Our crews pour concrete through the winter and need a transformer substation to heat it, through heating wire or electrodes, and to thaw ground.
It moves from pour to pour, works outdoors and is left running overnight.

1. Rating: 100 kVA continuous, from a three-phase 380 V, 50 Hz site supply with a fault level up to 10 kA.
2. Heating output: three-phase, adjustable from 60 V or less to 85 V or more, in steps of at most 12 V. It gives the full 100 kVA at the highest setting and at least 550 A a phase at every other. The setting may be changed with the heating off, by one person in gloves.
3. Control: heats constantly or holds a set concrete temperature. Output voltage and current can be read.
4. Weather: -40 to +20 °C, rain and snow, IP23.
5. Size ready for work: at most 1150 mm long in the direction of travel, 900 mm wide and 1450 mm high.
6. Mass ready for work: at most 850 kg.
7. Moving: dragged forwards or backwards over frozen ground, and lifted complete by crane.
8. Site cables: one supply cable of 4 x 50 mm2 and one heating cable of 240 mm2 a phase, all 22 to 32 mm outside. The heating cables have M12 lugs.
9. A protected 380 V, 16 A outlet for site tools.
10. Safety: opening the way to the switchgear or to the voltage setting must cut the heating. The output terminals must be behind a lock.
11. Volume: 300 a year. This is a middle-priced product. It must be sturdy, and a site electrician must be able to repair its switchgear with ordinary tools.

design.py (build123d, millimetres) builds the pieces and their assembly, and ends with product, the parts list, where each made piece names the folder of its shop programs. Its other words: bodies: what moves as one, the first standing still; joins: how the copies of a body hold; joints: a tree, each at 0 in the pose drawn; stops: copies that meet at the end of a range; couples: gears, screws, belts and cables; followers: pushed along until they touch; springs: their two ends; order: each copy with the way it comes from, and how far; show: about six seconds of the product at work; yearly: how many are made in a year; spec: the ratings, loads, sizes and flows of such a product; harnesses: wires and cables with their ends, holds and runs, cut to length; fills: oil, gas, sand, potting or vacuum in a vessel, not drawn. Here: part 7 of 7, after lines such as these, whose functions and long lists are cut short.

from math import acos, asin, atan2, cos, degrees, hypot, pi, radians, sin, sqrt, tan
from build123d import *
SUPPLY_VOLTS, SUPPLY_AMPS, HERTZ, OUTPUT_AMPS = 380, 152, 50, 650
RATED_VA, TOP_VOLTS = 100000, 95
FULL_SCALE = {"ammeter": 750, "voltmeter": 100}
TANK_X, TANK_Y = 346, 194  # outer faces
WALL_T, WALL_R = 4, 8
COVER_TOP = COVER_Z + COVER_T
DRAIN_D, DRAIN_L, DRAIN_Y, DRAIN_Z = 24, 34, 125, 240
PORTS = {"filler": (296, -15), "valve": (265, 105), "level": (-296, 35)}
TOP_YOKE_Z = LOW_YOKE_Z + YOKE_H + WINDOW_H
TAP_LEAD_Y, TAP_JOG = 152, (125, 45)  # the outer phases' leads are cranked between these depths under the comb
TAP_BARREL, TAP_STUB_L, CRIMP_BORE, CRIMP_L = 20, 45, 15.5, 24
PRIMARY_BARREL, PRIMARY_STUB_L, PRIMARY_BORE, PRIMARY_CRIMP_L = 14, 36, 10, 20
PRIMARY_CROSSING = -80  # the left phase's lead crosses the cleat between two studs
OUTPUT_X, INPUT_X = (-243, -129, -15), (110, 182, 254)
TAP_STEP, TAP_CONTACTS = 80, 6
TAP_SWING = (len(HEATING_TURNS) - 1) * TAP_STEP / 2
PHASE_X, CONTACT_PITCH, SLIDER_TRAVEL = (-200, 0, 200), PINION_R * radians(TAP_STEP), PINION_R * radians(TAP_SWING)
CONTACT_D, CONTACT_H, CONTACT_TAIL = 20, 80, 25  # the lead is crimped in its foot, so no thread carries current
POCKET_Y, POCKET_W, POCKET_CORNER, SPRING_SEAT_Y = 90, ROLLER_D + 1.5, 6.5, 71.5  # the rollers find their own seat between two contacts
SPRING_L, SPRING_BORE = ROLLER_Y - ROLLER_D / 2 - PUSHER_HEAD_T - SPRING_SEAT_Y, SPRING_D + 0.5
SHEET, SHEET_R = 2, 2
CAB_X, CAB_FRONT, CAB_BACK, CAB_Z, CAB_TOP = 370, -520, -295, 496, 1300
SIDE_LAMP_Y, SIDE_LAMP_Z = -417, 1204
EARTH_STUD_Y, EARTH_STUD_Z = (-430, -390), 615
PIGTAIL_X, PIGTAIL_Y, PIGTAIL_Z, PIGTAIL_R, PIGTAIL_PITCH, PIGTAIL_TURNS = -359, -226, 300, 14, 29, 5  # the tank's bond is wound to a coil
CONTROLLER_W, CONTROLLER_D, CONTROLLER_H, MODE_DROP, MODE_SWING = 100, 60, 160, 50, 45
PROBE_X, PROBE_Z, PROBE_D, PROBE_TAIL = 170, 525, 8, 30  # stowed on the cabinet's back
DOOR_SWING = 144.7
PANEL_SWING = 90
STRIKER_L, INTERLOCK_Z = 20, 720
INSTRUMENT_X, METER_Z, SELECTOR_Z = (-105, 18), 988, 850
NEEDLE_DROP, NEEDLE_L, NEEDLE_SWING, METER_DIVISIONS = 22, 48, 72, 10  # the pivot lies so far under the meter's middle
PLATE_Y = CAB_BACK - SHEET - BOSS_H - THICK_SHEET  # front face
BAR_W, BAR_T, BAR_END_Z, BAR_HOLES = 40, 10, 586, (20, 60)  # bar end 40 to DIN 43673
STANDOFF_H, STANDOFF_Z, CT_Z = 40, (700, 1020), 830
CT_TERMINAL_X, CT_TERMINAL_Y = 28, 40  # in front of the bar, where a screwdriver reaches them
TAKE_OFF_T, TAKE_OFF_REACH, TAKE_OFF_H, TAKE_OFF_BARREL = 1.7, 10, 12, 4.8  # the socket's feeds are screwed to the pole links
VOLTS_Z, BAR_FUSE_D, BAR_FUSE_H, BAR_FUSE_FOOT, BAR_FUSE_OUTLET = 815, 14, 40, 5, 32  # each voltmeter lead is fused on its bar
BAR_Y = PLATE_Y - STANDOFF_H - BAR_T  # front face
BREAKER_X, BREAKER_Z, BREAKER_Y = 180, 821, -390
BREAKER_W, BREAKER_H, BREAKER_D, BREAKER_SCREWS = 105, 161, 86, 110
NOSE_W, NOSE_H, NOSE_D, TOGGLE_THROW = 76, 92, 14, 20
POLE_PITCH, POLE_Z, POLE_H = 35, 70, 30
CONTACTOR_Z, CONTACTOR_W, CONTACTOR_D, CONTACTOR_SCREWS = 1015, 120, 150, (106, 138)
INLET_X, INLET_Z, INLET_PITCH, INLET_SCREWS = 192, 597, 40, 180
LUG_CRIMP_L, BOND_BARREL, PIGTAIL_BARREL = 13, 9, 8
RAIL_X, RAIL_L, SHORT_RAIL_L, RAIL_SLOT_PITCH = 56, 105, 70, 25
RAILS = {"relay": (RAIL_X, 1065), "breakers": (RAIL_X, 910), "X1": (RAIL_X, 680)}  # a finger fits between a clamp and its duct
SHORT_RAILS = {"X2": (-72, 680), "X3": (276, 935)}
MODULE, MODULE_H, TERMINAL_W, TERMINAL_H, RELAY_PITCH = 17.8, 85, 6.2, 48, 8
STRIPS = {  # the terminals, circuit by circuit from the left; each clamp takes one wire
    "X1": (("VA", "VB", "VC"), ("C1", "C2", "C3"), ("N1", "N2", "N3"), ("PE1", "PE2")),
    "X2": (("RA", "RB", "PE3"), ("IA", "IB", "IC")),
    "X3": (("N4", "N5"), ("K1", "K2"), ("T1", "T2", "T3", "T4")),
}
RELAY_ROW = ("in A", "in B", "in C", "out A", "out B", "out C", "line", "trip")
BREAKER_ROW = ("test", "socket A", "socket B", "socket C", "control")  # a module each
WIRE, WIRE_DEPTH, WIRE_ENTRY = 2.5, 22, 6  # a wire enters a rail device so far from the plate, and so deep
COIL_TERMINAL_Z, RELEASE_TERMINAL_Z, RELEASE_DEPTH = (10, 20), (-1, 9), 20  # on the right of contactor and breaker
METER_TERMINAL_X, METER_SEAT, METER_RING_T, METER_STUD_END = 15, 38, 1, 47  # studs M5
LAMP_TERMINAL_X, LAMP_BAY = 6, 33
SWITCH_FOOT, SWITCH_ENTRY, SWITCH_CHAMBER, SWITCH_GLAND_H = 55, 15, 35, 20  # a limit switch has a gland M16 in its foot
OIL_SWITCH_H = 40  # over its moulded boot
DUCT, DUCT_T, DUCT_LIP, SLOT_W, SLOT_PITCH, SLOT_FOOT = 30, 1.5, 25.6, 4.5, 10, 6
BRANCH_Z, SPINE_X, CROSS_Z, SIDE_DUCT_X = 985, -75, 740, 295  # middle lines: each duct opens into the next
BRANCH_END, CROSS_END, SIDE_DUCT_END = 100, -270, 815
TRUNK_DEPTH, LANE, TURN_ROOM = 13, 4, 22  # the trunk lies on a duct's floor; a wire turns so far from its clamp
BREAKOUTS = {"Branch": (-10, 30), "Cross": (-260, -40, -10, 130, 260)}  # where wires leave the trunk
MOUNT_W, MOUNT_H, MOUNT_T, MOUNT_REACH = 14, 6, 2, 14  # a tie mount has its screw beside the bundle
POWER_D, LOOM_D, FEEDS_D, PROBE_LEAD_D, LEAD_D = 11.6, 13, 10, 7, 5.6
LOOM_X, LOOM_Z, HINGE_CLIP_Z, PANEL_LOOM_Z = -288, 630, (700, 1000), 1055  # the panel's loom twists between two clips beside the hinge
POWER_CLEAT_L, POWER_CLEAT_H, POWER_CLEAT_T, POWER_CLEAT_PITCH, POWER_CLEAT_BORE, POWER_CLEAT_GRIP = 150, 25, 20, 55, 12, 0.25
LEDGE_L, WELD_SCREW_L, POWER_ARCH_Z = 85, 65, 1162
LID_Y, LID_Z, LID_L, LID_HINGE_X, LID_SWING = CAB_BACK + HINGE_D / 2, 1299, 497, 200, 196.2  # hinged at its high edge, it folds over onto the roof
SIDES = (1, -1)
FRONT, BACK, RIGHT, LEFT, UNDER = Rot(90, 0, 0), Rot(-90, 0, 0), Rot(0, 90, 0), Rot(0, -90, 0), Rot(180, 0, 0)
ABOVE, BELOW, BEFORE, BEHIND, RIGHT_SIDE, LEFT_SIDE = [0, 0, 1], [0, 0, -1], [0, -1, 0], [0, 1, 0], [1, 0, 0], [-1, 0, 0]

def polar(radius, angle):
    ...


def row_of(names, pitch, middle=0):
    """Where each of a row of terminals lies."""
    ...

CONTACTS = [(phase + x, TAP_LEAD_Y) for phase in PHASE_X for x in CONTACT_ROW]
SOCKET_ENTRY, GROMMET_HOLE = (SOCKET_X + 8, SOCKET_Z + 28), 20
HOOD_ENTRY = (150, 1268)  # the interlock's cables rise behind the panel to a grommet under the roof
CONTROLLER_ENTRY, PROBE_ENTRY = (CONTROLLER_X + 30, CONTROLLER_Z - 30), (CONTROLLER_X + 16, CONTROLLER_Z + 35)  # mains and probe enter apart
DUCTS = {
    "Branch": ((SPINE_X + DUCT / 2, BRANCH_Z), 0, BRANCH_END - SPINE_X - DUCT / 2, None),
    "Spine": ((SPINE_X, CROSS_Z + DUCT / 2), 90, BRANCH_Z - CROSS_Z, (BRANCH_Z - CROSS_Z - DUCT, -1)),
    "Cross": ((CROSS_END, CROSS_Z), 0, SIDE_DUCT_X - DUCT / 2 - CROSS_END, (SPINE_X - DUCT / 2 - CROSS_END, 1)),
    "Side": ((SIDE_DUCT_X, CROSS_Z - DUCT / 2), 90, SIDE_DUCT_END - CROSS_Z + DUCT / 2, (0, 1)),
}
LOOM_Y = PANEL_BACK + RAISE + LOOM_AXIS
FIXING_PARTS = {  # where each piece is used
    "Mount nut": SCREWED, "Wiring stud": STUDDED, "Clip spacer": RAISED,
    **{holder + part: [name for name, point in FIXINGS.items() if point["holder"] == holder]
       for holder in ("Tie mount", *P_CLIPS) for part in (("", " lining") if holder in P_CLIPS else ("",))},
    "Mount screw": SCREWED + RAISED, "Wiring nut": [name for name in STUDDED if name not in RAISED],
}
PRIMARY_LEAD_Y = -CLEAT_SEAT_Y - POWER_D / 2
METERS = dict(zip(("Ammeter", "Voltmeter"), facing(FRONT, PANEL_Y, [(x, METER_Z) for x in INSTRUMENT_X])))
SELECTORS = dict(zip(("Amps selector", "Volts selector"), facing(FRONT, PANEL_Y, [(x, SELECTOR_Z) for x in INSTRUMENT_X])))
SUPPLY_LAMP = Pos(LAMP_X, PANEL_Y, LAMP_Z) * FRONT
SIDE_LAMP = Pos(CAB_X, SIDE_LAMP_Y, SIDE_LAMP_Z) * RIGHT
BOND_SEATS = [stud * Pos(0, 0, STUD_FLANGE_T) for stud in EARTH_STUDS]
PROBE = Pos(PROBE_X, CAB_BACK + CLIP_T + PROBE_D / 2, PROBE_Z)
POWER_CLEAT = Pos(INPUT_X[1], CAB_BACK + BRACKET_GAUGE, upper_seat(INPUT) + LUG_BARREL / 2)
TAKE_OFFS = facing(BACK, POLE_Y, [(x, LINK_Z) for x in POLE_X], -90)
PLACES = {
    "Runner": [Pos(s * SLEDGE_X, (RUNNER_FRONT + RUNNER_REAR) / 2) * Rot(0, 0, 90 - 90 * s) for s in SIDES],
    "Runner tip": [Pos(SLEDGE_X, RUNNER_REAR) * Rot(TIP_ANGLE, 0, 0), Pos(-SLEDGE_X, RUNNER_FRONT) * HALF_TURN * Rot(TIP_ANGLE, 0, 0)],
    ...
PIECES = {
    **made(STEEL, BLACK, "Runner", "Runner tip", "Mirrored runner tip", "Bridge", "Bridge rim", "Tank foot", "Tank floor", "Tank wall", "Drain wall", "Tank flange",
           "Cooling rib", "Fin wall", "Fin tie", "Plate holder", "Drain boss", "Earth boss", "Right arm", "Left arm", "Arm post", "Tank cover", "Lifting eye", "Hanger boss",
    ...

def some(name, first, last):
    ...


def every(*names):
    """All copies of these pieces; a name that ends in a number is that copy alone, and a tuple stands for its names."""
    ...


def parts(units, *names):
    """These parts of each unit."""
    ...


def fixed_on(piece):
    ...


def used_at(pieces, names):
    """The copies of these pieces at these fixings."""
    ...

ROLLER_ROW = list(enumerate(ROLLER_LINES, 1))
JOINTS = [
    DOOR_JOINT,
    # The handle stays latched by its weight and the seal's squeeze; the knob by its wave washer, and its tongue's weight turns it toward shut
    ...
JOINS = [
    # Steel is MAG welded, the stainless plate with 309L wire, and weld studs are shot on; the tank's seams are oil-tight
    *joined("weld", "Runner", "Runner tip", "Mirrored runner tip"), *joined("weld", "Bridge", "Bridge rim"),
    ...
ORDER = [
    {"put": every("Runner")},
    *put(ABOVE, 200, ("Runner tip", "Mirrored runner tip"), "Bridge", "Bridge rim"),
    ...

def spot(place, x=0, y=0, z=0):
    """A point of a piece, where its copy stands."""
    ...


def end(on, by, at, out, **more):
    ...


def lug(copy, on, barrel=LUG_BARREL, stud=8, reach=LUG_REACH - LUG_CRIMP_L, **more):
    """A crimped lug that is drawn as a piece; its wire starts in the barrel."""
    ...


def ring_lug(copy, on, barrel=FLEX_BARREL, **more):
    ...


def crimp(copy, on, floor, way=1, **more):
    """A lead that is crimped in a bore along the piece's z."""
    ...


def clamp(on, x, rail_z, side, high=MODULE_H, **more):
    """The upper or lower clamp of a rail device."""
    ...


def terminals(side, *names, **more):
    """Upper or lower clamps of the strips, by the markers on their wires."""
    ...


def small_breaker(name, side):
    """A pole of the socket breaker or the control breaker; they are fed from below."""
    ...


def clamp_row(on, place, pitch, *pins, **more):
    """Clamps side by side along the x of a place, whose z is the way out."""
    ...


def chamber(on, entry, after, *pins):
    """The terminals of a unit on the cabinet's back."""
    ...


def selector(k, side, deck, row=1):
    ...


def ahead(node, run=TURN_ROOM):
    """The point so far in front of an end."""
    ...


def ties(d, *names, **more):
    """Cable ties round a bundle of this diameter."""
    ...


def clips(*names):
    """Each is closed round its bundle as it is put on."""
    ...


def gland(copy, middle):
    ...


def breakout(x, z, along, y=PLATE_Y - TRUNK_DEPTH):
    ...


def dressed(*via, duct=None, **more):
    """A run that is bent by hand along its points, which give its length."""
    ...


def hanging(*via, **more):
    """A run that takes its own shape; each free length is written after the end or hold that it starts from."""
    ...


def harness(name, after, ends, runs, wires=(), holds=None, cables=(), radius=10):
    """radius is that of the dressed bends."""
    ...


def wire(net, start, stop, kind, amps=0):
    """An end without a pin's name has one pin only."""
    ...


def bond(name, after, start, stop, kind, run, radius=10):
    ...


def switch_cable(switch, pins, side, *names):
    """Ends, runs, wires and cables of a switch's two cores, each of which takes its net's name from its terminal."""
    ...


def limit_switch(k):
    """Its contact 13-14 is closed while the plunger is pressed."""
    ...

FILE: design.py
def tap_leads(phase):
    """They are crimped into their contacts on the bench, pass the comb as the cover comes down, and are crimped into the stubs."""
    ends, holds, runs, wires = {}, {}, [], []
    for tap in range(1, TAP_CONTACTS + 1):
        k = TAP_CONTACTS * PHASES.index(phase) + tap
        stub, comb, contact = (f"{part} {tap}" for part in ("stub", "comb", "contact"))
        half = f"{'Upper heating' if tap % 2 else 'Heating'} winding-{PHASES.index(phase) + 1}"
        ends[stub] = crimp(f"Tap stub-{k}", half, TAP_STUB_L - CRIMP_L, after="@cover", fitted_in_place=True)
        ends[contact] = crimp(f"Tap contact-{k}", "Lower tap deck-1", CRIMP_L - CONTACT_H, -1)
        holds[comb] = {"by": "Lead comb-1", "at": [*CONTACTS[k - 1], TOP_YOKE_Z], "along": ABOVE, "after": "@cover"}
        jog = [(ends[name]["at"][0], TAP_LEAD_Y, TOP_YOKE_Z - drop) for name, drop in zip((stub, contact), TAP_JOG)]
        runs.append(dressed(stub, *jog * (phase != "B"), comb, contact))
        wires.append(wire(f"tap {k}", stub, contact, "120 mm2 brown paper", TAP_AMPS))
    return harness(f"Tap leads {phase}", "Tap contact-1", ends, runs, wires, holds, radius=45)


def primary_leads():
    """They hang from the bushings, are crimped into the stubs once the cover is on, and are lashed to the cleat with cotton tape."""
    ends, holds, runs = {}, {}, []
    for k, phase in enumerate(PHASES, 1):
        tail = ends[f"tail {phase}"] = crimp(f"Primary stub-{k}", f"Primary tail-{k + 3}", PRIMARY_STUB_L - PRIMARY_CRIMP_L, after="@cover", fitted_in_place=True)
        stem = ends[f"stem {phase}"] = lug(f"Primary lug-{k}", f"Input stem-{k}", stud=12)
        x = PRIMARY_CROSSING if k == 1 else tail["at"][0]
        holds[f"cleat {phase}"] = {"by": "tape", "on": "Cleat cap-1", "at": [x, PRIMARY_LEAD_Y, TOP_YOKE_Z], "along": ABOVE, "after": "@cover"}
        corner = ahead(stem, (PRIMARY_LEAD_Y - stem["at"][1]) / stem["out"][1])
        runs.append(dressed(f"tail {phase}", *[(x, *tail["at"][1:])] * (k == 1), f"cleat {phase}", (x, PRIMARY_LEAD_Y, TOP_YOKE_Z + 45),
                            (*corner[:2], corner[2] - 70), corner, f"stem {phase}"))
    return harness("Primary leads", "Primary lug-1", ends, runs, [wire(f"primary {k}", f"tail {phase}", f"stem {phase}", "50 mm2 brown paper", SUPPLY_AMPS) for k, phase in enumerate(PHASES, 1)],
                   holds, radius=POWER_BEND)


def supply_leads():
    """From the inlet block forward to the breaker."""
    ends = {f"{name} {k}": lug(f"{piece} lug-{k}", f"{on}-{k}") for k in (1, 2, 3) for name, piece, on in (("inlet", "Inlet", "Inlet stud"), ("breaker", "Pole", "Breaker pad"))}
    z = (INLET_Z + BREAKER_Z - POLE_Z) / 2
    pairs = [(f"inlet {k}", f"breaker {k}") for k in (1, 2, 3)]
    return harness("Supply leads", "Inlet lug-1", ends, [dressed(a, (*ends[a]["at"][:2], z), (*ends[b]["at"][:2], z), b) for a, b in pairs],
                   [wire(f"L{k}", *pair, POWER_WIRE, SUPPLY_AMPS) for k, pair in enumerate(pairs, 1)], radius=POWER_BEND)


def bushing_leads():
    """Over the contactor's top, through the passage and the cleat."""
    ends, holds, runs = {}, {}, []
    for k in (1, 2, 3):
        top = ends[f"contactor {k}"] = lug(f"Pole lug-{k + 3}", f"Contactor pad-{k + 3}")
        stem = ends[f"bushing {k}"] = lug(f"Bushing lug-{k}", f"Input stem-{k}", stud=12)
        x, y, z = spot(POWER_CLEAT, (k - 2) * POWER_CLEAT_PITCH)
        holds[f"cleat {k}"] = {"by": "Power cleat-2", "at": [x, y, z], "along": BEHIND, "after": "Power cleat-2"}
        runs.append(dressed(f"contactor {k}", (*top["at"][:2], POWER_ARCH_Z), ((top["at"][0] + x) / 2, y - 80, POWER_ARCH_Z), (x, y - 35, z), f"cleat {k}",
                            (x, y + 35, z), ahead(stem, 45), f"bushing {k}"))
    return harness("Bushing leads", "Pole lug-4", ends, runs, [wire(f"primary {k}", f"contactor {k}", f"bushing {k}", POWER_WIRE, SUPPLY_AMPS) for k in (1, 2, 3)], holds, radius=POWER_BEND)


def socket_feeds():
    """From the backs of the pole links down the saddle's side."""
    ends, holds, runs = {}, ties(FEEDS_D, "saddle tie"), []
    x, y, z = holds["saddle tie"]["at"]
    for k, phase in enumerate(PHASES):
        link = ends[f"link {phase}"] = end(f"Pole link-{k + 1}", "ring M5", spot(TAKE_OFFS[k], TAKE_OFF_REACH, 0, TAKE_OFF_H), BEHIND, drawn=f"Take-off lug-{k + 1}")
        pole = ends[f"pole {phase}"] = small_breaker(f"socket {phase}", -1)
        (u, _, high), lane, low = link["at"], y + 6 * (k - 1), z - 40 + 6 * k
        runs.append(dressed(f"link {phase}", (u, lane, high), (x, lane, high), "saddle tie", (x, y, low), (*pole["at"][:2], low), f"pole {phase}", cover="sleeve"))
    return harness("Socket feeds", "@link 3", ends, runs, [wire(f"link {k}", f"link {phase}", f"pole {phase}", SOCKET_WIRE, SOCKET_AMPS) for k, phase in enumerate(PHASES, 1)], holds)


def control_feed():
    """From the first inlet stud, over the cross duct's cover."""
    ends = {"inlet": ring_lug("Ring lug-1", "Inlet stud-1", TAKE_OFF_BARREL), "breaker": small_breaker("control", -1)}
    x, over = ends["breaker"]["at"][0], PLATE_Y - DUCT - 6
    corner = ahead(ends["inlet"], 6)
    way = [corner, (*corner[:2], INLET_Z + 55), (x + 20, over, CROSS_Z - DUCT), (x, over, CROSS_Z + 22), (x, PLATE_Y - MOUNT_H - LEAD_D / 2, CROSS_Z + 47)]
    return harness("Control feed", "Ring lug-1", ends, [dressed("inlet", *way, "feed tie", "breaker", cover="sleeve")],
                   [wire("L1", "inlet", "breaker", SOCKET_WIRE, CONTROL_AMPS)], ties(LEAD_D, "feed tie"))


def slotted(duct, x, z, past):
    """From beside a level duct through its nearest slot, to where the wire turns past the middle; of two wires in a slot the left lies deeper."""
    middle, slot = DUCTS[duct][0][1], (x // SLOT_PITCH + 0.5) * SLOT_PITCH
    side, y = 1 if z > middle else -1, WIRE_Y + LANE * (x < slot - 1)
    return [(slot, y, middle + side * (DUCT / 2 + 2)), (slot, y, middle - side * past)]


def gear_plate_harness():
    """One trunk through all four ducts; each wire leaves it through a slot, and two sleeved tails go on to the units on the cabinet's back."""
    ends = {
        **{f"relay {name}": clamp("Overload relay-1", x, RAILS["relay"][1], -1) for name, x in row_of(RELAY_ROW, RELAY_PITCH, RAIL_X).items()},
        **{f"{name} out": small_breaker(name, 1) for name in BREAKER_ROW[1:]},
        **terminals(1, *(name for strip in ("X1", "X2") for names in STRIPS[strip] for name in names)), **terminals(-1, "N5", "K2", "T1"),
        **{f"S{n} {phase}": end(f"Current transformer-{k}", "ferrule", (x + s * CT_TERMINAL_X, BAR_Y + BAR_T / 2 - CT_TERMINAL_Y, CT_Z), BELOW, after="Bar bolt-1")
           for k, (phase, x) in enumerate(zip(PHASES, OUTPUT_X), 1) for n, s in enumerate(SIDES, 1)},
        **{f"fuse {phase}": end(f"Bar fuse-{k}", "ferrule", spot(place, BAR_FUSE_D / 2, 0, BAR_FUSE_OUTLET), place.x_axis.direction, after="Bar bolt-1")
           for k, (phase, place) in enumerate(zip(PHASES, PLACES["Bar fuse"]), 1)},
        "inlet": ring_lug("Ring lug-2", "Inlet stud-4", TAKE_OFF_BARREL),
        "earth stud": ring_lug("Ring lug-3", "Bond stud-2", TAKE_OFF_BARREL, after="Ring lug-3"),
        "socket": chamber("Service socket-1", SOCKET_ENTRY, "Plate bolt-1", "L1", "L2", "L3", "PE"),
        "controller": chamber("Temperature relay-1", CONTROLLER_ENTRY, "Temperature relay-1", "L", "N", "K"),
    }
    wires = [
        wire("C", "control out", "C1 top", RED_WIRE, CONTROL_AMPS), wire("N", "inlet", "N3 top", BLUE_WIRE, CONTROL_AMPS),
        wire("C", "C2 top", "relay line", RED_WIRE, RELEASE_AMPS), wire("T1", "relay trip", "T1 foot", WHITE_WIRE, RELEASE_AMPS),
        wire("C", "C3 top", "controller.L", RED_WIRE, COIL_AMPS), wire("N", "N1 top", "controller.N", BLUE_WIRE, LAMP_AMPS),
        wire("K", "controller.K", "K2 foot", RED_WIRE, COIL_AMPS), wire("N", "N2 top", "N5 foot", BLUE_WIRE, COIL_AMPS),
        wire("PE", "PE1 top", "socket.PE", EARTH_WIRE), wire("PE", "PE2 top", "earth stud", EARTH_WIRE),
        *[entry for k, (phase, star) in enumerate(zip(PHASES, STRIPS["X2"][0]), 1) for entry in (
            wire(f"socket {k}", f"socket {phase} out", f"socket.L{k}", SOCKET_WIRE, SOCKET_AMPS),
            wire(f"S{phase}", f"S1 {phase}", f"relay in {phase}", AMPS_WIRE, METER_AMPS), wire(f"I{phase}", f"relay out {phase}", f"I{phase} top", AMPS_WIRE, METER_AMPS),
            wire("R", f"S2 {phase}", f"{star} top", AMPS_WIRE, METER_AMPS), wire(f"V{phase}", f"fuse {phase}", f"V{phase} top", BLACK_WIRE, LAMP_AMPS))],
    ]

    def way_in(name, past=6):
        """From an end into its duct; the wires from the bars go back to the plate beside them."""
        node = ends[name]
        x, y, z = ahead(node, {"S1": TURN_ROOM, "S2": TURN_ROOM, "fuse": 42, "inlet": 6}.get(name.split()[0], 0))
        start = [] if y == WIRE_Y else [(x, y, z), (x, WIRE_Y, z + 60 * (name == "inlet"))]
        return [*start, *slotted("Branch" if z > RAILS["breakers"][1] else "Cross", max(x, CROSS_END + SLOT_PITCH / 2), z, past)]

    # These wires join the trunk at the next breakout toward that side which leaves them room to turn
    joining = {("Branch", -1): [name for name in ends if name.startswith("relay") or name.endswith("out")],
               ("Cross", -1): [*terminals(1, "VA", "VB", "C1", "C2", "C3", "N1"), "inlet"], ("Cross", 1): [*terminals(1, "N2", "N3", "PE1", "PE2"), "fuse A", "fuse B"]}
    runs = [dressed(name, *way_in(name), next(f"{duct} {x}" for x in BREAKOUTS[duct][::side] if side * (x - way_in(name)[-1][0]) >= DUCT))
            for (duct, side), names in joining.items() for name in names]
    left, fork, *_, right = BREAKOUTS["Cross"]
    holds = {f"{duct} {x}": breakout(x, DUCTS[duct][0][1], RIGHT_SIDE) for duct, row in BREAKOUTS.items() for x in row}
    holds.update({"Spine": breakout(SPINE_X, CROSS_Z + 45, ABOVE), "Side": breakout(SIDE_DUCT_X, SIDE_DUCT_END - SLOT_PITCH, ABOVE),
                  "tail": breakout(SIDE_DUCT_X, CROSS_Z - 40, BELOW), **clips("relay clip", "socket clip")})
    trunk, relay_clip, socket_clip = PLATE_Y - TRUNK_DEPTH, holds["relay clip"]["at"][:2], holds["socket clip"]["at"][:2]
    runs += [
        *[dressed(*(f"{duct} {x}" for x in row), duct=duct) for duct, row in BREAKOUTS.items()],
        dressed(f"Branch {BREAKOUTS['Branch'][0]}", (SPINE_X, trunk, BRANCH_Z), "Spine", duct="Spine"), dressed("Spine", (SPINE_X, trunk, CROSS_Z), f"Cross {fork}"),
        dressed(f"Cross {right}", (SIDE_DUCT_X, trunk, CROSS_Z), "Side", duct="Side"), dressed(f"Cross {right}", (SIDE_DUCT_X, trunk, CROSS_Z), "tail"),
        *[dressed("Side", (SIDE_DUCT_X, trunk, SIDE_DUCT_END + SLOT_PITCH), ahead(ends[name], 35), name) for name in terminals(-1, "N5", "K2", "T1")],
        dressed(f"Cross {left}", (*relay_clip, CROSS_Z), "relay clip", (*relay_clip, CONTROLLER_ENTRY[1]), "controller", cover="sleeve"),
        dressed("tail", (SIDE_DUCT_X, trunk, CROSS_Z - 55), (*socket_clip, CROSS_Z - 95), "socket clip", (*socket_clip, SOCKET_ENTRY[1]), "socket", cover="sleeve"),
        dressed("tail", (SIDE_DUCT_X, trunk - LANE, CROSS_Z - 62), ahead(ends["earth stud"], 35), "earth stud"),
        dressed("fuse C", *way_in("fuse C")[:-1], (way_in("fuse C")[-1][0], WIRE_Y, CROSS_Z + 8), (way_in("VC top")[0][0], WIRE_Y, CROSS_Z - 8), "VC top"),
        *[run for k, (phase, star) in enumerate(zip(PHASES, STRIPS["X2"][0])) for run in (
            dressed(f"S1 {phase}", *way_in(f"S1 {phase}"), (SPINE_X + LANE * (k - 1), WIRE_Y, way_in(f"S1 {phase}")[-1][2]), "Spine"),
            dressed(f"I{phase} top", way_in(f"I{phase} top")[0], (*way_in(f"I{phase} top")[0][:2], CROSS_Z - LANE), (SPINE_X + LANE * k, WIRE_Y, CROSS_Z + DUCT / 2), "Spine"),
            dressed(f"S2 {phase}", *way_in(f"S2 {phase}", 0), *way_in(f"{star} top", 0)[::-1], f"{star} top"))],
    ]
    return harness("Gear plate", "Ring lug-2", ends, runs, wires, holds)

def coil_wires():
    """From strip X3 up to the contactor's coil, and down to the breaker's undervoltage release."""
    ends = {**terminals(1, "N5", "K1"), **terminals(-1, "N4", "T4"),
            **{name: end("Contactor-1", "ferrule", (BREAKER_X + CONTACTOR_W / 2, WIRE_Y, CONTACTOR_Z + z), RIGHT_SIDE) for name, z in zip(("A2", "A1"), COIL_TERMINAL_Z)},
            **{name: end("Breaker case-1", "ferrule", (BREAKER_X + BREAKER_W / 2, BREAKER_Y - RELEASE_DEPTH, BREAKER_Z + z), RIGHT_SIDE)
               for name, z in zip(("D1", "D2"), RELEASE_TERMINAL_Z)}}
    coil, release = (("N5 top", "A2"), ("K1 top", "A1")), (("N4 foot", "D2"), ("T4 foot", "D1"))
    runs = [*[dressed(a, (*ends[a]["at"][:2], ends[b]["at"][2]), b) for a, b in coil],
            *[dressed(a, ahead(ends[a]), (x, y, ahead(ends[a])[2]), (x, y, z), b) for k, (a, b) in enumerate(release) for x, y, z in [ahead(ends[b], TURN_ROOM + k * LANE)]]]
    return harness("Coil wires", "Contactor screw-1", ends, runs, [wire("N", *coil[0], BLUE_WIRE, COIL_AMPS), wire("K", *coil[1], RED_WIRE, COIL_AMPS),
                                                                   wire("N", *release[0], BLUE_WIRE, RELEASE_AMPS), wire("T4", *release[1], WHITE_WIRE, RELEASE_AMPS)])


def side_lamp_wires():
    ends = {**terminals(1, "N4", "K2"), "lamp": clamp_row("Side lamp-1", SIDE_LAMP * Pos(0, 0, -LAMP_BAY) * UNDER, 2 * LAMP_TERMINAL_X, "X1", "X2")}
    x, z = SHORT_RAILS["X3"]
    holds = {"sleeve": breakout(x, z + 85, ABOVE, WIRE_Y - 25), **ties(LEAD_D, "lamp tie")}
    tie, corner = holds["lamp tie"]["at"], ahead(ends["lamp"], 40)
    runs = [*[dressed(name, ahead(ends[name], 15), (x, WIRE_Y - 25, z + 70), "sleeve") for name in terminals(1, "N4", "K2")],
            dressed("sleeve", (x, WIRE_Y - 25, z + 105), (*tie[:2], tie[2] - 30), "lamp tie", (*tie[:2], tie[2] + 25), (*corner[:2], SIDE_LAMP_Z - 35), corner, "lamp", cover="sleeve")]
    return harness("Side lamp wires", "Plate bolt-1", ends, runs, [wire("K", "K2 top", "lamp.X1", RED_WIRE, LAMP_AMPS), wire("N", "N4 top", "lamp.X2", BLUE_WIRE, LAMP_AMPS)], holds)


def panel_switch_cable():
    ends, runs, wires, cables = switch_cable("switch", ("13", "14"), -1, "T2", "T3")
    holds = {"gland": gland("Switch gland-1", SWITCH_GLAND_H / 2), **clips("switch clip")}
    return harness("Panel switch cable", "@panel switch", {"switch": {**limit_switch(1), "after": "Switch gland-1"}, **ends},
                   [hanging("switch", SWITCH_TAIL, "gland", 142, (SIDE_DUCT_X + 15, PLATE_Y - 28, INTERLOCK_Z - 4), "switch clip", 112, "switch jacket"), *runs], wires, holds, cables)


def hood_cables():
    """The lid switch's and the oil switch's, round the hood's right side and through the grommet under the roof; they are stripped once they are through."""
    lid, oil = switch_cable("lid", ("13", "14"), 1, "T1", "T2"), switch_cable("oil", ("1", "2"), 1, "T3", "T4")
    ends = {"lid": {**limit_switch(2), "after": "Switch gland-2"}, "oil": end("Oil switch-1", "lead", spot(PLACES["Oil switch"][0], z=OIL_SWITCH_H), ABOVE), **lid[0], **oil[0]}
    holds = {"gland": gland("Switch gland-2", SWITCH_GLAND_H / 2), **clips("hood clip 1", *fixed_on("Hood"), "oil clip 4"), **ties(LOOM_D, "hood tie 1", "hood tie 2", "hood tie 3")}
    grommet = [(HOOD_ENTRY[0], CAB_BACK - SHEET / 2 + 5 * s, HOOD_ENTRY[1]) for s in SIDES]
    runs = [hanging("oil", 137, "oil clip 4", 110, "oil clip 3", 81, "oil clip 2", 139, "oil clip 1", 148, "hood clip 5"), hanging("lid", SWITCH_TAIL, "gland", 75, "hood clip 5"),
            hanging("hood clip 5", 150, "hood clip 4", 147, "hood clip 3", 147, "hood clip 2", 130, "hood clip 1"),
            hanging("hood clip 1", 172, *grommet, "hood tie 1", 128, "hood tie 2", 110, "hood tie 3", cover=SPIRAL),
            hanging("hood tie 3", 61, "lid jacket"), hanging("hood tie 3", 59, "oil jacket")]
    return harness("Hood cables", "Hood stud nut-1", ends, runs + lid[1] + oil[1], lid[2] + oil[2], holds, lid[3] + oil[3])


def probe_lead():
    """Unbroken up to the temperature relay, which alone takes its screen."""
    ends = {"probe": end("Temperature probe-1", "lead", spot(PROBE, z=-PROBE_TAIL), BELOW), "controller": chamber("Temperature relay-1", PROBE_ENTRY, "Temperature relay-1", "1", "2")}
    holds = {"gland": gland("Small gland-1", 15), **ties(PROBE_LEAD_D, *(f"probe tie {k}" for k in (1, 2, 3, 4))), **clips("probe clip")}
    run = hanging("probe", 245, "gland", 170, "probe tie 1", 141, "probe tie 2", 141, "probe tie 3", 150, "probe tie 4", 148, "probe clip", 111, "controller")
    cores = [["probe 1", "1", "1", "white", 0.001], ["probe 2", "2", "2", "brown", 0.001]]
    return harness("Probe lead", "Temperature probe-1", ends, [run], holds=holds,
                   cables=[{"kind": "2x0.75 screened cable", "d": PROBE_LEAD_D, "from": "probe", "to": "controller", "cores": cores}])


def panel_loom():
    """From under strips X1 and X2 to the panel, with the panel's bond; it crosses the hinge along its axis, and twists between two clips."""
    first, second = terminals(-1, "VA", "VB", "VC", "C1", "N1", after="@panel"), terminals(-1, "RA", "IA", "IB", "IC", after="@panel")
    lamp = {f"lamp X{k}": end("Supply lamp-1", "ferrule", spot(SUPPLY_LAMP, s * LAMP_TERMINAL_X, 0, -LAMP_BAY - 3), (s, 0, 0)) for k, s in enumerate(SIDES, 1)}
    inputs = {**{f"selector {kind}{phase}": selector(k, side, deck) for k, (kind, side) in enumerate(zip("IV", SIDES)) for deck, phase in enumerate(PHASES)},
              "selector R": selector(0, 1, 0, -1)}
    ends = {**first, **second, **lamp, **inputs, "wall stud": ring_lug("Flex lug-1", "Bond stud-4", after="Flex lug-1"), "panel stud": ring_lug("Flex lug-2", "Bond stud-5")}
    holds = {**ties(LOOM_D - 5, "loom tie 1", after="@panel"), **ties(LOOM_D, "loom tie 2", "loom tie 3", after="@panel"), **clips("hinge clip 1", "hinge clip 2"),
             **ties(LOOM_D, *fixed_on("Inner panel")[1:])}
    back, low = holds["loom tie 3"]["at"][1], HINGE_CLIP_Z[0] - 50
    runs = [*[dressed(name, ahead(node, node["at"][2] - LOOM_Z), tie) for tie, row in (("loom tie 1", first), ("loom tie 2", second)) for name, node in row.items()],
            dressed("loom tie 1", "loom tie 2", "loom tie 3", (LOOM_X, back, LOOM_Z), (LOOM_X, LOOM_Y, low), "hinge clip 1", cover=SPIRAL),
            hanging("hinge clip 1", 316, (LOOM_X + 40, LOOM_Y, sum(HINGE_CLIP_Z) / 2), "hinge clip 2", cover=SPIRAL),
            dressed("hinge clip 2", (LOOM_X, LOOM_Y, PANEL_LOOM_Z), "panel tie 1", "panel tie 2", (*holds["drop tie 1"]["at"][:2], PANEL_LOOM_Z), "drop tie 1", "drop tie 2", cover=SPIRAL),
            dressed("wall stud", (*ends["wall stud"]["at"][:2], low + 10), (LOOM_X - LANE, LOOM_Y - LANE, low + 10), "hinge clip 1"),
            dressed("panel tie 1", (*ends["panel stud"]["at"][:2], PANEL_LOOM_Z + 12), "panel stud"),
            *[dressed("panel tie 2", (*ahead(node, 30)[:2], PANEL_LOOM_Z + 10), ahead(node, 30), name) for name, node in lamp.items()],
            *[dressed("drop tie 2", (*ahead(node, run)[:2], SELECTOR_Z + 40), ahead(node, run), name) for name, node in inputs.items() for run in [25 + 5 * (name == "selector R")]]]
    wires = [*[wire(f"I{phase}", f"I{phase} foot", f"selector I{phase}", f"{AMPS_WIRE} flex", METER_AMPS) for phase in PHASES], wire("R", "RA foot", "selector R", f"{AMPS_WIRE} flex", METER_AMPS),
             *[wire(f"V{phase}", f"V{phase} foot", f"selector V{phase}", f"{BLACK_WIRE} flex", LAMP_AMPS) for phase in PHASES],
             wire("C", "C1 foot", "lamp X1", f"{RED_WIRE} flex", LAMP_AMPS), wire("N", "N1 foot", "lamp X2", f"{BLUE_WIRE} flex", LAMP_AMPS), wire("PE", "wall stud", "panel stud", FLEX_BOND)]
    return harness("Panel loom", "Flex lug-2", ends, runs, wires, holds)


def meter_links():
    """From each selector's outer side up to its meter's studs."""
    ends, runs, wires = {}, [], []
    for k, ((meter, place), side, kind, amps) in enumerate(zip(METERS.items(), (-1, 1), (AMPS_WIRE, BLACK_WIRE), (METER_AMPS, LAMP_AMPS))):
        for deck, s in enumerate((-side, side)):
            net = f"{meter.lower()} {deck + 1}"
            out = ends[f"to {net}"] = selector(k, side, deck)
            stud = ends[net] = end(f"{meter} case-1", "ring M5", spot(place, s * METER_TERMINAL_X, 0, -METER_SEAT), BELOW, row=BEHIND)
            runs.append(dressed(f"to {net}", ahead(out, 25), (*ahead(out, 25)[:2], SELECTOR_Z + 55), ahead(stud, 40), net))
            wires.append(wire(net, f"to {net}", net, kind, amps))
    return harness("Meter links", "Flex lug-2", ends, runs, wires)


def earth_bonds():
    coil = [(PIGTAIL_X + u, PIGTAIL_Y + v, PIGTAIL_Z + PIGTAIL_PITCH * k / 8) for k in range(8 * PIGTAIL_TURNS + 1) for u, v in [polar(PIGTAIL_R, 180 + 45 * k)]]
    inlet, wall = lug("Bond lug-2", "Inlet stud-4", BOND_BARREL), lug("Bond lug-1", "Bond stud-1", BOND_BARREL, after="Bond lug-1")
    back, cover = lug("Bond lug-3", "Bond stud-6", BOND_BARREL), lug("Bond lug-4", "Bond stud-7", BOND_BARREL, after="Bond lug-4")
    return [
        bond("Main earth", "Bond lug-2", inlet, wall, "25 mm2 green-yellow", dressed("inlet", *[(*node["at"][:2], EARTH_STUD_Z + 75) for node in (inlet, wall)], "cabinet"), 24),
        bond("Cover bond", "Bond lug-3", back, cover, "25 mm2 green-yellow silicone", dressed("cabinet", (cover["at"][0], *back["at"][1:]), ahead(cover, 35), "cover"), 24),
        bond("Tank bond", "Earth lug-1", lug("Earth lug-1", "Earth boss-1", PIGTAIL_BARREL, 10), lug("Pigtail lug-1", "Bond stud-3", PIGTAIL_BARREL, after="Pigtail lug-1"),
             "10 mm2 green-yellow", dressed("tank", *coil, spot(BOND_SEATS[2], 80, 0, PIGTAIL_BARREL / 2), "cabinet"), PIGTAIL_R),
        bond("Door bond", "Flex lug-4", ring_lug("Flex lug-3", "Bond stud-8", after="Flex lug-3"), ring_lug("Flex lug-4", "Bond stud-9"), FLEX_BOND, hanging("cabinet", 235, "door")),
        bond("Lid bond", "Flex lug-6", ring_lug("Flex lug-5", "Bond stud-10", after="Flex lug-5"), ring_lug("Flex lug-6", "Bond stud-11"), FLEX_BOND, hanging("cabinet", 180, "lid")),
    ]


PHASES, WIRE_Y, FERRULE_L, POWER_BEND, SWITCH_TAIL = "ABC", PLATE_Y - WIRE_DEPTH, 5, 32, 40
TAP_AMPS, SOCKET_AMPS, METER_AMPS, CONTROL_AMPS, COIL_AMPS, RELEASE_AMPS, LAMP_AMPS = 375, 16, 4.3, 0.4, 0.3, 0.05, 0.02
POWER_WIRE, SOCKET_WIRE, AMPS_WIRE = "50 mm2 black silicone", "2.5 mm2 black silicone", "2.5 mm2 grey"
RED_WIRE, BLUE_WIRE, WHITE_WIRE, BLACK_WIRE = (f"1.5 mm2 {colour}" for colour in ("red", "blue", "white", "black"))
EARTH_WIRE, FLEX_BOND, SPIRAL = "2.5 mm2 green-yellow", "6 mm2 green-yellow flex", "white spiral"

# Supply: 380 V, 50 Hz, 152 A. The site's cables, 4 x 50 mm2 in and 240 mm2 out, take the places of the glands' plugs, and are crimped into the lugs that come with the station
#   Power: inlet block, breaker, pole links, contactor, input bushings, primaries, star bar; copper 50 mm2. The leads under oil are wrapped in crepe paper, and carry 3 A/mm2.
#   Output: 55 to 95 V, 650 A: heating windings (their halves joined by the tap changer), delta links, risers, output bushings, flexible links, output bars.
#     It is not earthed; the bars' ends lie bare under the panel, behind the padlocked door.
#   Earth (PE) and neutral (N): the fourth inlet stud feeds the neutral terminals and the cabinet's earth studs; tank, cover, panel, door, lid and rail are bonded to the cabinet.
#     The hood is earthed through the bare seats of its brackets on the cover.
#   Control (C): 220 V, 6 A, from the first inlet stud to the control breaker; the green lamp shows it. The thinnest wire behind it, 0.75 mm2, bears 8 A.
#     It stays live with the main breaker off, since that latches only while its undervoltage release is fed.
#   Interlock (T1 to T4): overload relay, lid switch, panel switch, oil switch, the breaker's undervoltage release, neutral. Any of the four trips the breaker.
#   Contactor coil and side lamp (K): the temperature relay's mode knob feeds them directly (hand), or as the probe asks (auto).
#     The side lamp shows the call for heat, even with the main breaker off.
#   Ammeter (S, I, R): three current transformers 750/5, earthed at S2, through the overload relay and the left selector, which shorts the two that it doesn't read.
#     The overload relay is set to 4.3 A, which is 650 A at the output on every tap.
#   Voltmeter (V): the three output bars, through their fuses of 1 A and the right selector, which gives A-B, B-C or C-A.
#   Service socket: 380 V, 16 A, from the pole links to the socket breaker, which also trips at 30 mA to earth.
#   The four feeds ahead of the small breakers are short-circuit-proof: each has a sleeve of its own, and stays out of the ducts.
HARNESSES = [*map(tap_leads, PHASES), primary_leads(), gear_plate_harness(), coil_wires(), socket_feeds(), supply_leads(), control_feed(), side_lamp_wires(), probe_lead(),
             bushing_leads(), panel_switch_cable(), hood_cables(), panel_loom(), meter_links(), *earth_bonds()]

READINGS = {"ammeter": RATED_VA / sqrt(3) / TOP_VOLTS, "voltmeter": TOP_VOLTS}  # full load on the highest tap

product = {
    "name": "Concrete heating transformer substation, 100 kVA",
    "yearly": 300,
    "pieces": PIECES,
    "bodies": {
        "frame": every("Runner"),
        "door": every("Door", "Door seal", "Door hinge socket", "Window pane-1", some("Window screw", 1, 2), some("Window nut", 1, 2), "Handle bush", "Door tab",
                      "Bond stud-9", "Flex lug-4", "Bond nut-9"),
        "handle": every("Handle", "Handle collar", "Latch tongue", "Tongue nut", "Padlock tab"),
        "panel": every("Inner panel", "Panel hinge socket", "Striker", "Knob bush", "Knob stop", "Supply lamp", "Supply lamp lens", "Supply lamp nut",
                       parts(METERS, "case", "cover", "glass"), "Meter nut", parts(SELECTORS, "plate", "body"),
                       "Meter terminal nut", "Bond stud-5", "Flex lug-2", "Bond nut-5", used_at(FIXING_PARTS, fixed_on("Inner panel"))),
        "knob": every("Star knob", "Knob wave washer", "Panel tongue", "Knob nut"),
        **{name.lower(): every(f"{name} knob") for name in SELECTORS},
        **{f"{name.lower()} needle": every(f"{name} needle") for name in METERS},
        "mode knob": every("Mode knob"),
        "toggle": every("Breaker toggle"),
        "lid": every("Hood lid", "Lid grip", "Lid hinge socket", "Lock barrel", "Lock nut", "Bond stud-11", "Flex lug-6", "Bond nut-11"),
        "lock": every("Lock plug", "Lock cam"),
        "tap shaft": every("Tap shaft", "Shaft seal", "Tap pinion", "Drive pin", "Tap lever", "Lever knob", "Lever shim", "Index body"),
        "tap slider": every("Tap slider", "Contact spring"),
        "index pin": every("Index pin"),
        **{f"roller {k}": [f"Contact roller-{k}", f"Roller pusher-{k}"] for k, _ in ROLLER_ROW},
        "panel plunger": ["Switch plunger-1"],
        "lid plunger": ["Switch plunger-2"],
    },
    "joins": JOINS,
    "joints": JOINTS,
    "stops": [
        {"joint": "door", "at": DOOR_SWING, "between": ["Door-1", "Door hinge pin-1"]},  # there is no stay: forcing the door past this bends its flange
        {"joint": "handle", "at": 0, "between": ["Padlock tab-1", "Door tab-1"]},
        {"joint": "panel", "at": 0, "between": ["Inner panel-1", "Latch strip-1"]},
        *[{"joint": "panel", "at": PANEL_SWING, "between": ["Inner panel-1", stop]} for stop in every("Panel stop")],
        {"joint": "lid", "at": 0, "between": ["Hood lid-1", "Hood-1"]},
        {"joint": "lid", "at": LID_SWING, "between": ["Hood lid-1", "Cabinet roof-1"]},
        *[{"joint": "knob", "at": at, "between": ["Panel tongue-1", "Knob stop-1"]} for at in (0, 90)],
        *[{"joint": "tap", "at": s * TAP_SWING, "between": ["Tap lever-1", "Stop pin-1"]} for s in SIDES],
    ],
    "couples": [{"follows": "slider", "drive": "tap", "ratio": CONTACT_PITCH / TAP_STEP, "between": ["Tap slider-1", "Tap pinion-1"]}],
    "followers": [
        *[{"joint": f"roller {k}", "between": [f"Contact roller-{k}", *some("Tap contact", first + 1, first + TAP_CONTACTS)], "toward": 1}
          for k, (x, _) in ROLLER_ROW for first in [TAP_CONTACTS * PHASE_X.index(x)]],
        {"joint": "panel switch", "between": ["Switch plunger-1", "Striker-1"], "toward": 1},
        {"joint": "lid switch", "between": ["Switch plunger-2", "Hood lid-1"], "toward": 1},
    ],
    "springs": [{"copy": f"Contact spring-{k}", "from": ["tap slider", [x, SPRING_SEAT_Y, z]], "to": [f"roller {k}", [x, SPRING_SEAT_Y + SPRING_L, z]]} for k, (x, z) in ROLLER_ROW],
    "harnesses": HARNESSES,
    "fills": [{"in": "Tank floor-1", "of": "mineral oil", "litres": 151}],  # 50 below the cover at 20 C, over the risers' flags, a cushion of 8%; at -45 C the rollers still lie under oil
    "order": ORDER,
    "show": [
        {"move": {"lid": LID_SWING, "handle": 90}, "seconds": 1},
        {"move": {"index": 6}, "seconds": 0.2},
        {"move": {"tap": TAP_SWING}, "seconds": 0.7},
        {"move": {"index": 0}, "seconds": 0.2},
        {"move": {"lid": 0, "door": 140}, "seconds": 1.3},
        {"move": {"lock": 90, "knob": 90}, "seconds": 0.3},
        {"move": {"panel": 85}, "seconds": 0.9},
        {"move": {"panel": 0}, "seconds": 0.8},
        {"move": {"knob": 0}, "seconds": 0.3},
        {"light": True, "seconds": 0.2},
        {"move": {"breaker": TOGGLE_THROW}, "seconds": 0.3},
        {"move": {"mode": MODE_SWING}, "seconds": 0.2},
        {"move": {name: round(NEEDLE_SWING * reading / FULL_SCALE[name]) for name, reading in READINGS.items()}, "seconds": 0.6},
        {"move": {"volts selector": 60, "amps selector": -60}, "seconds": 0.5},
    ],
    "spec": {
        "size": [820, None, 1300],
        "grams": 730000,
        "volts": SUPPLY_VOLTS, "amps": SUPPLY_AMPS, "hz": HERTZ, "watts": RATED_VA, "cooling": "ONAN",
        "watts_lost": 2300,  # windings 1800, core 300, leads 200; 1.8 m2 of wall and ribs and 3.8 m2 of fins shed it with the top oil about 64 K above air of 20 C at most
        "ka": 10, "ip": "IP23",
        "loads": [{"in": "Tank wall-1", "bar": 0.3}, *[{"on": eye, "newtons": 3750, "way": ABOVE} for eye in every("Lifting eye")]],
        "flows": [{"of": "mineral oil", "bar": 0.3, "in": [*PORTS["filler"], COVER_TOP], "out": [-TANK_X - WALL_T, DRAIN_Y, DRAIN_Z], "bore": 12}],
        "mates": [["Output bar-1", "bar end 40"], ["Output insulator-1", "bushing 1/630"], ["Input insulator-1", "bushing 1/250"],
                  ["Bushing plate-1", "tank hole 1/630"], ["Tank cover-1", "tank hole 1/250"], ["Cabinet floor-1", "gland hole M40"], ["Cabinet floor-1", "gland hole M20"],
                  ["Inner panel-1", "22 mm hole"], ["Inlet stud-1", "stud M8"], ["DIN rail-1", "DIN rail"], ["Control breaker-1", "DIN foot"]],
    },
}
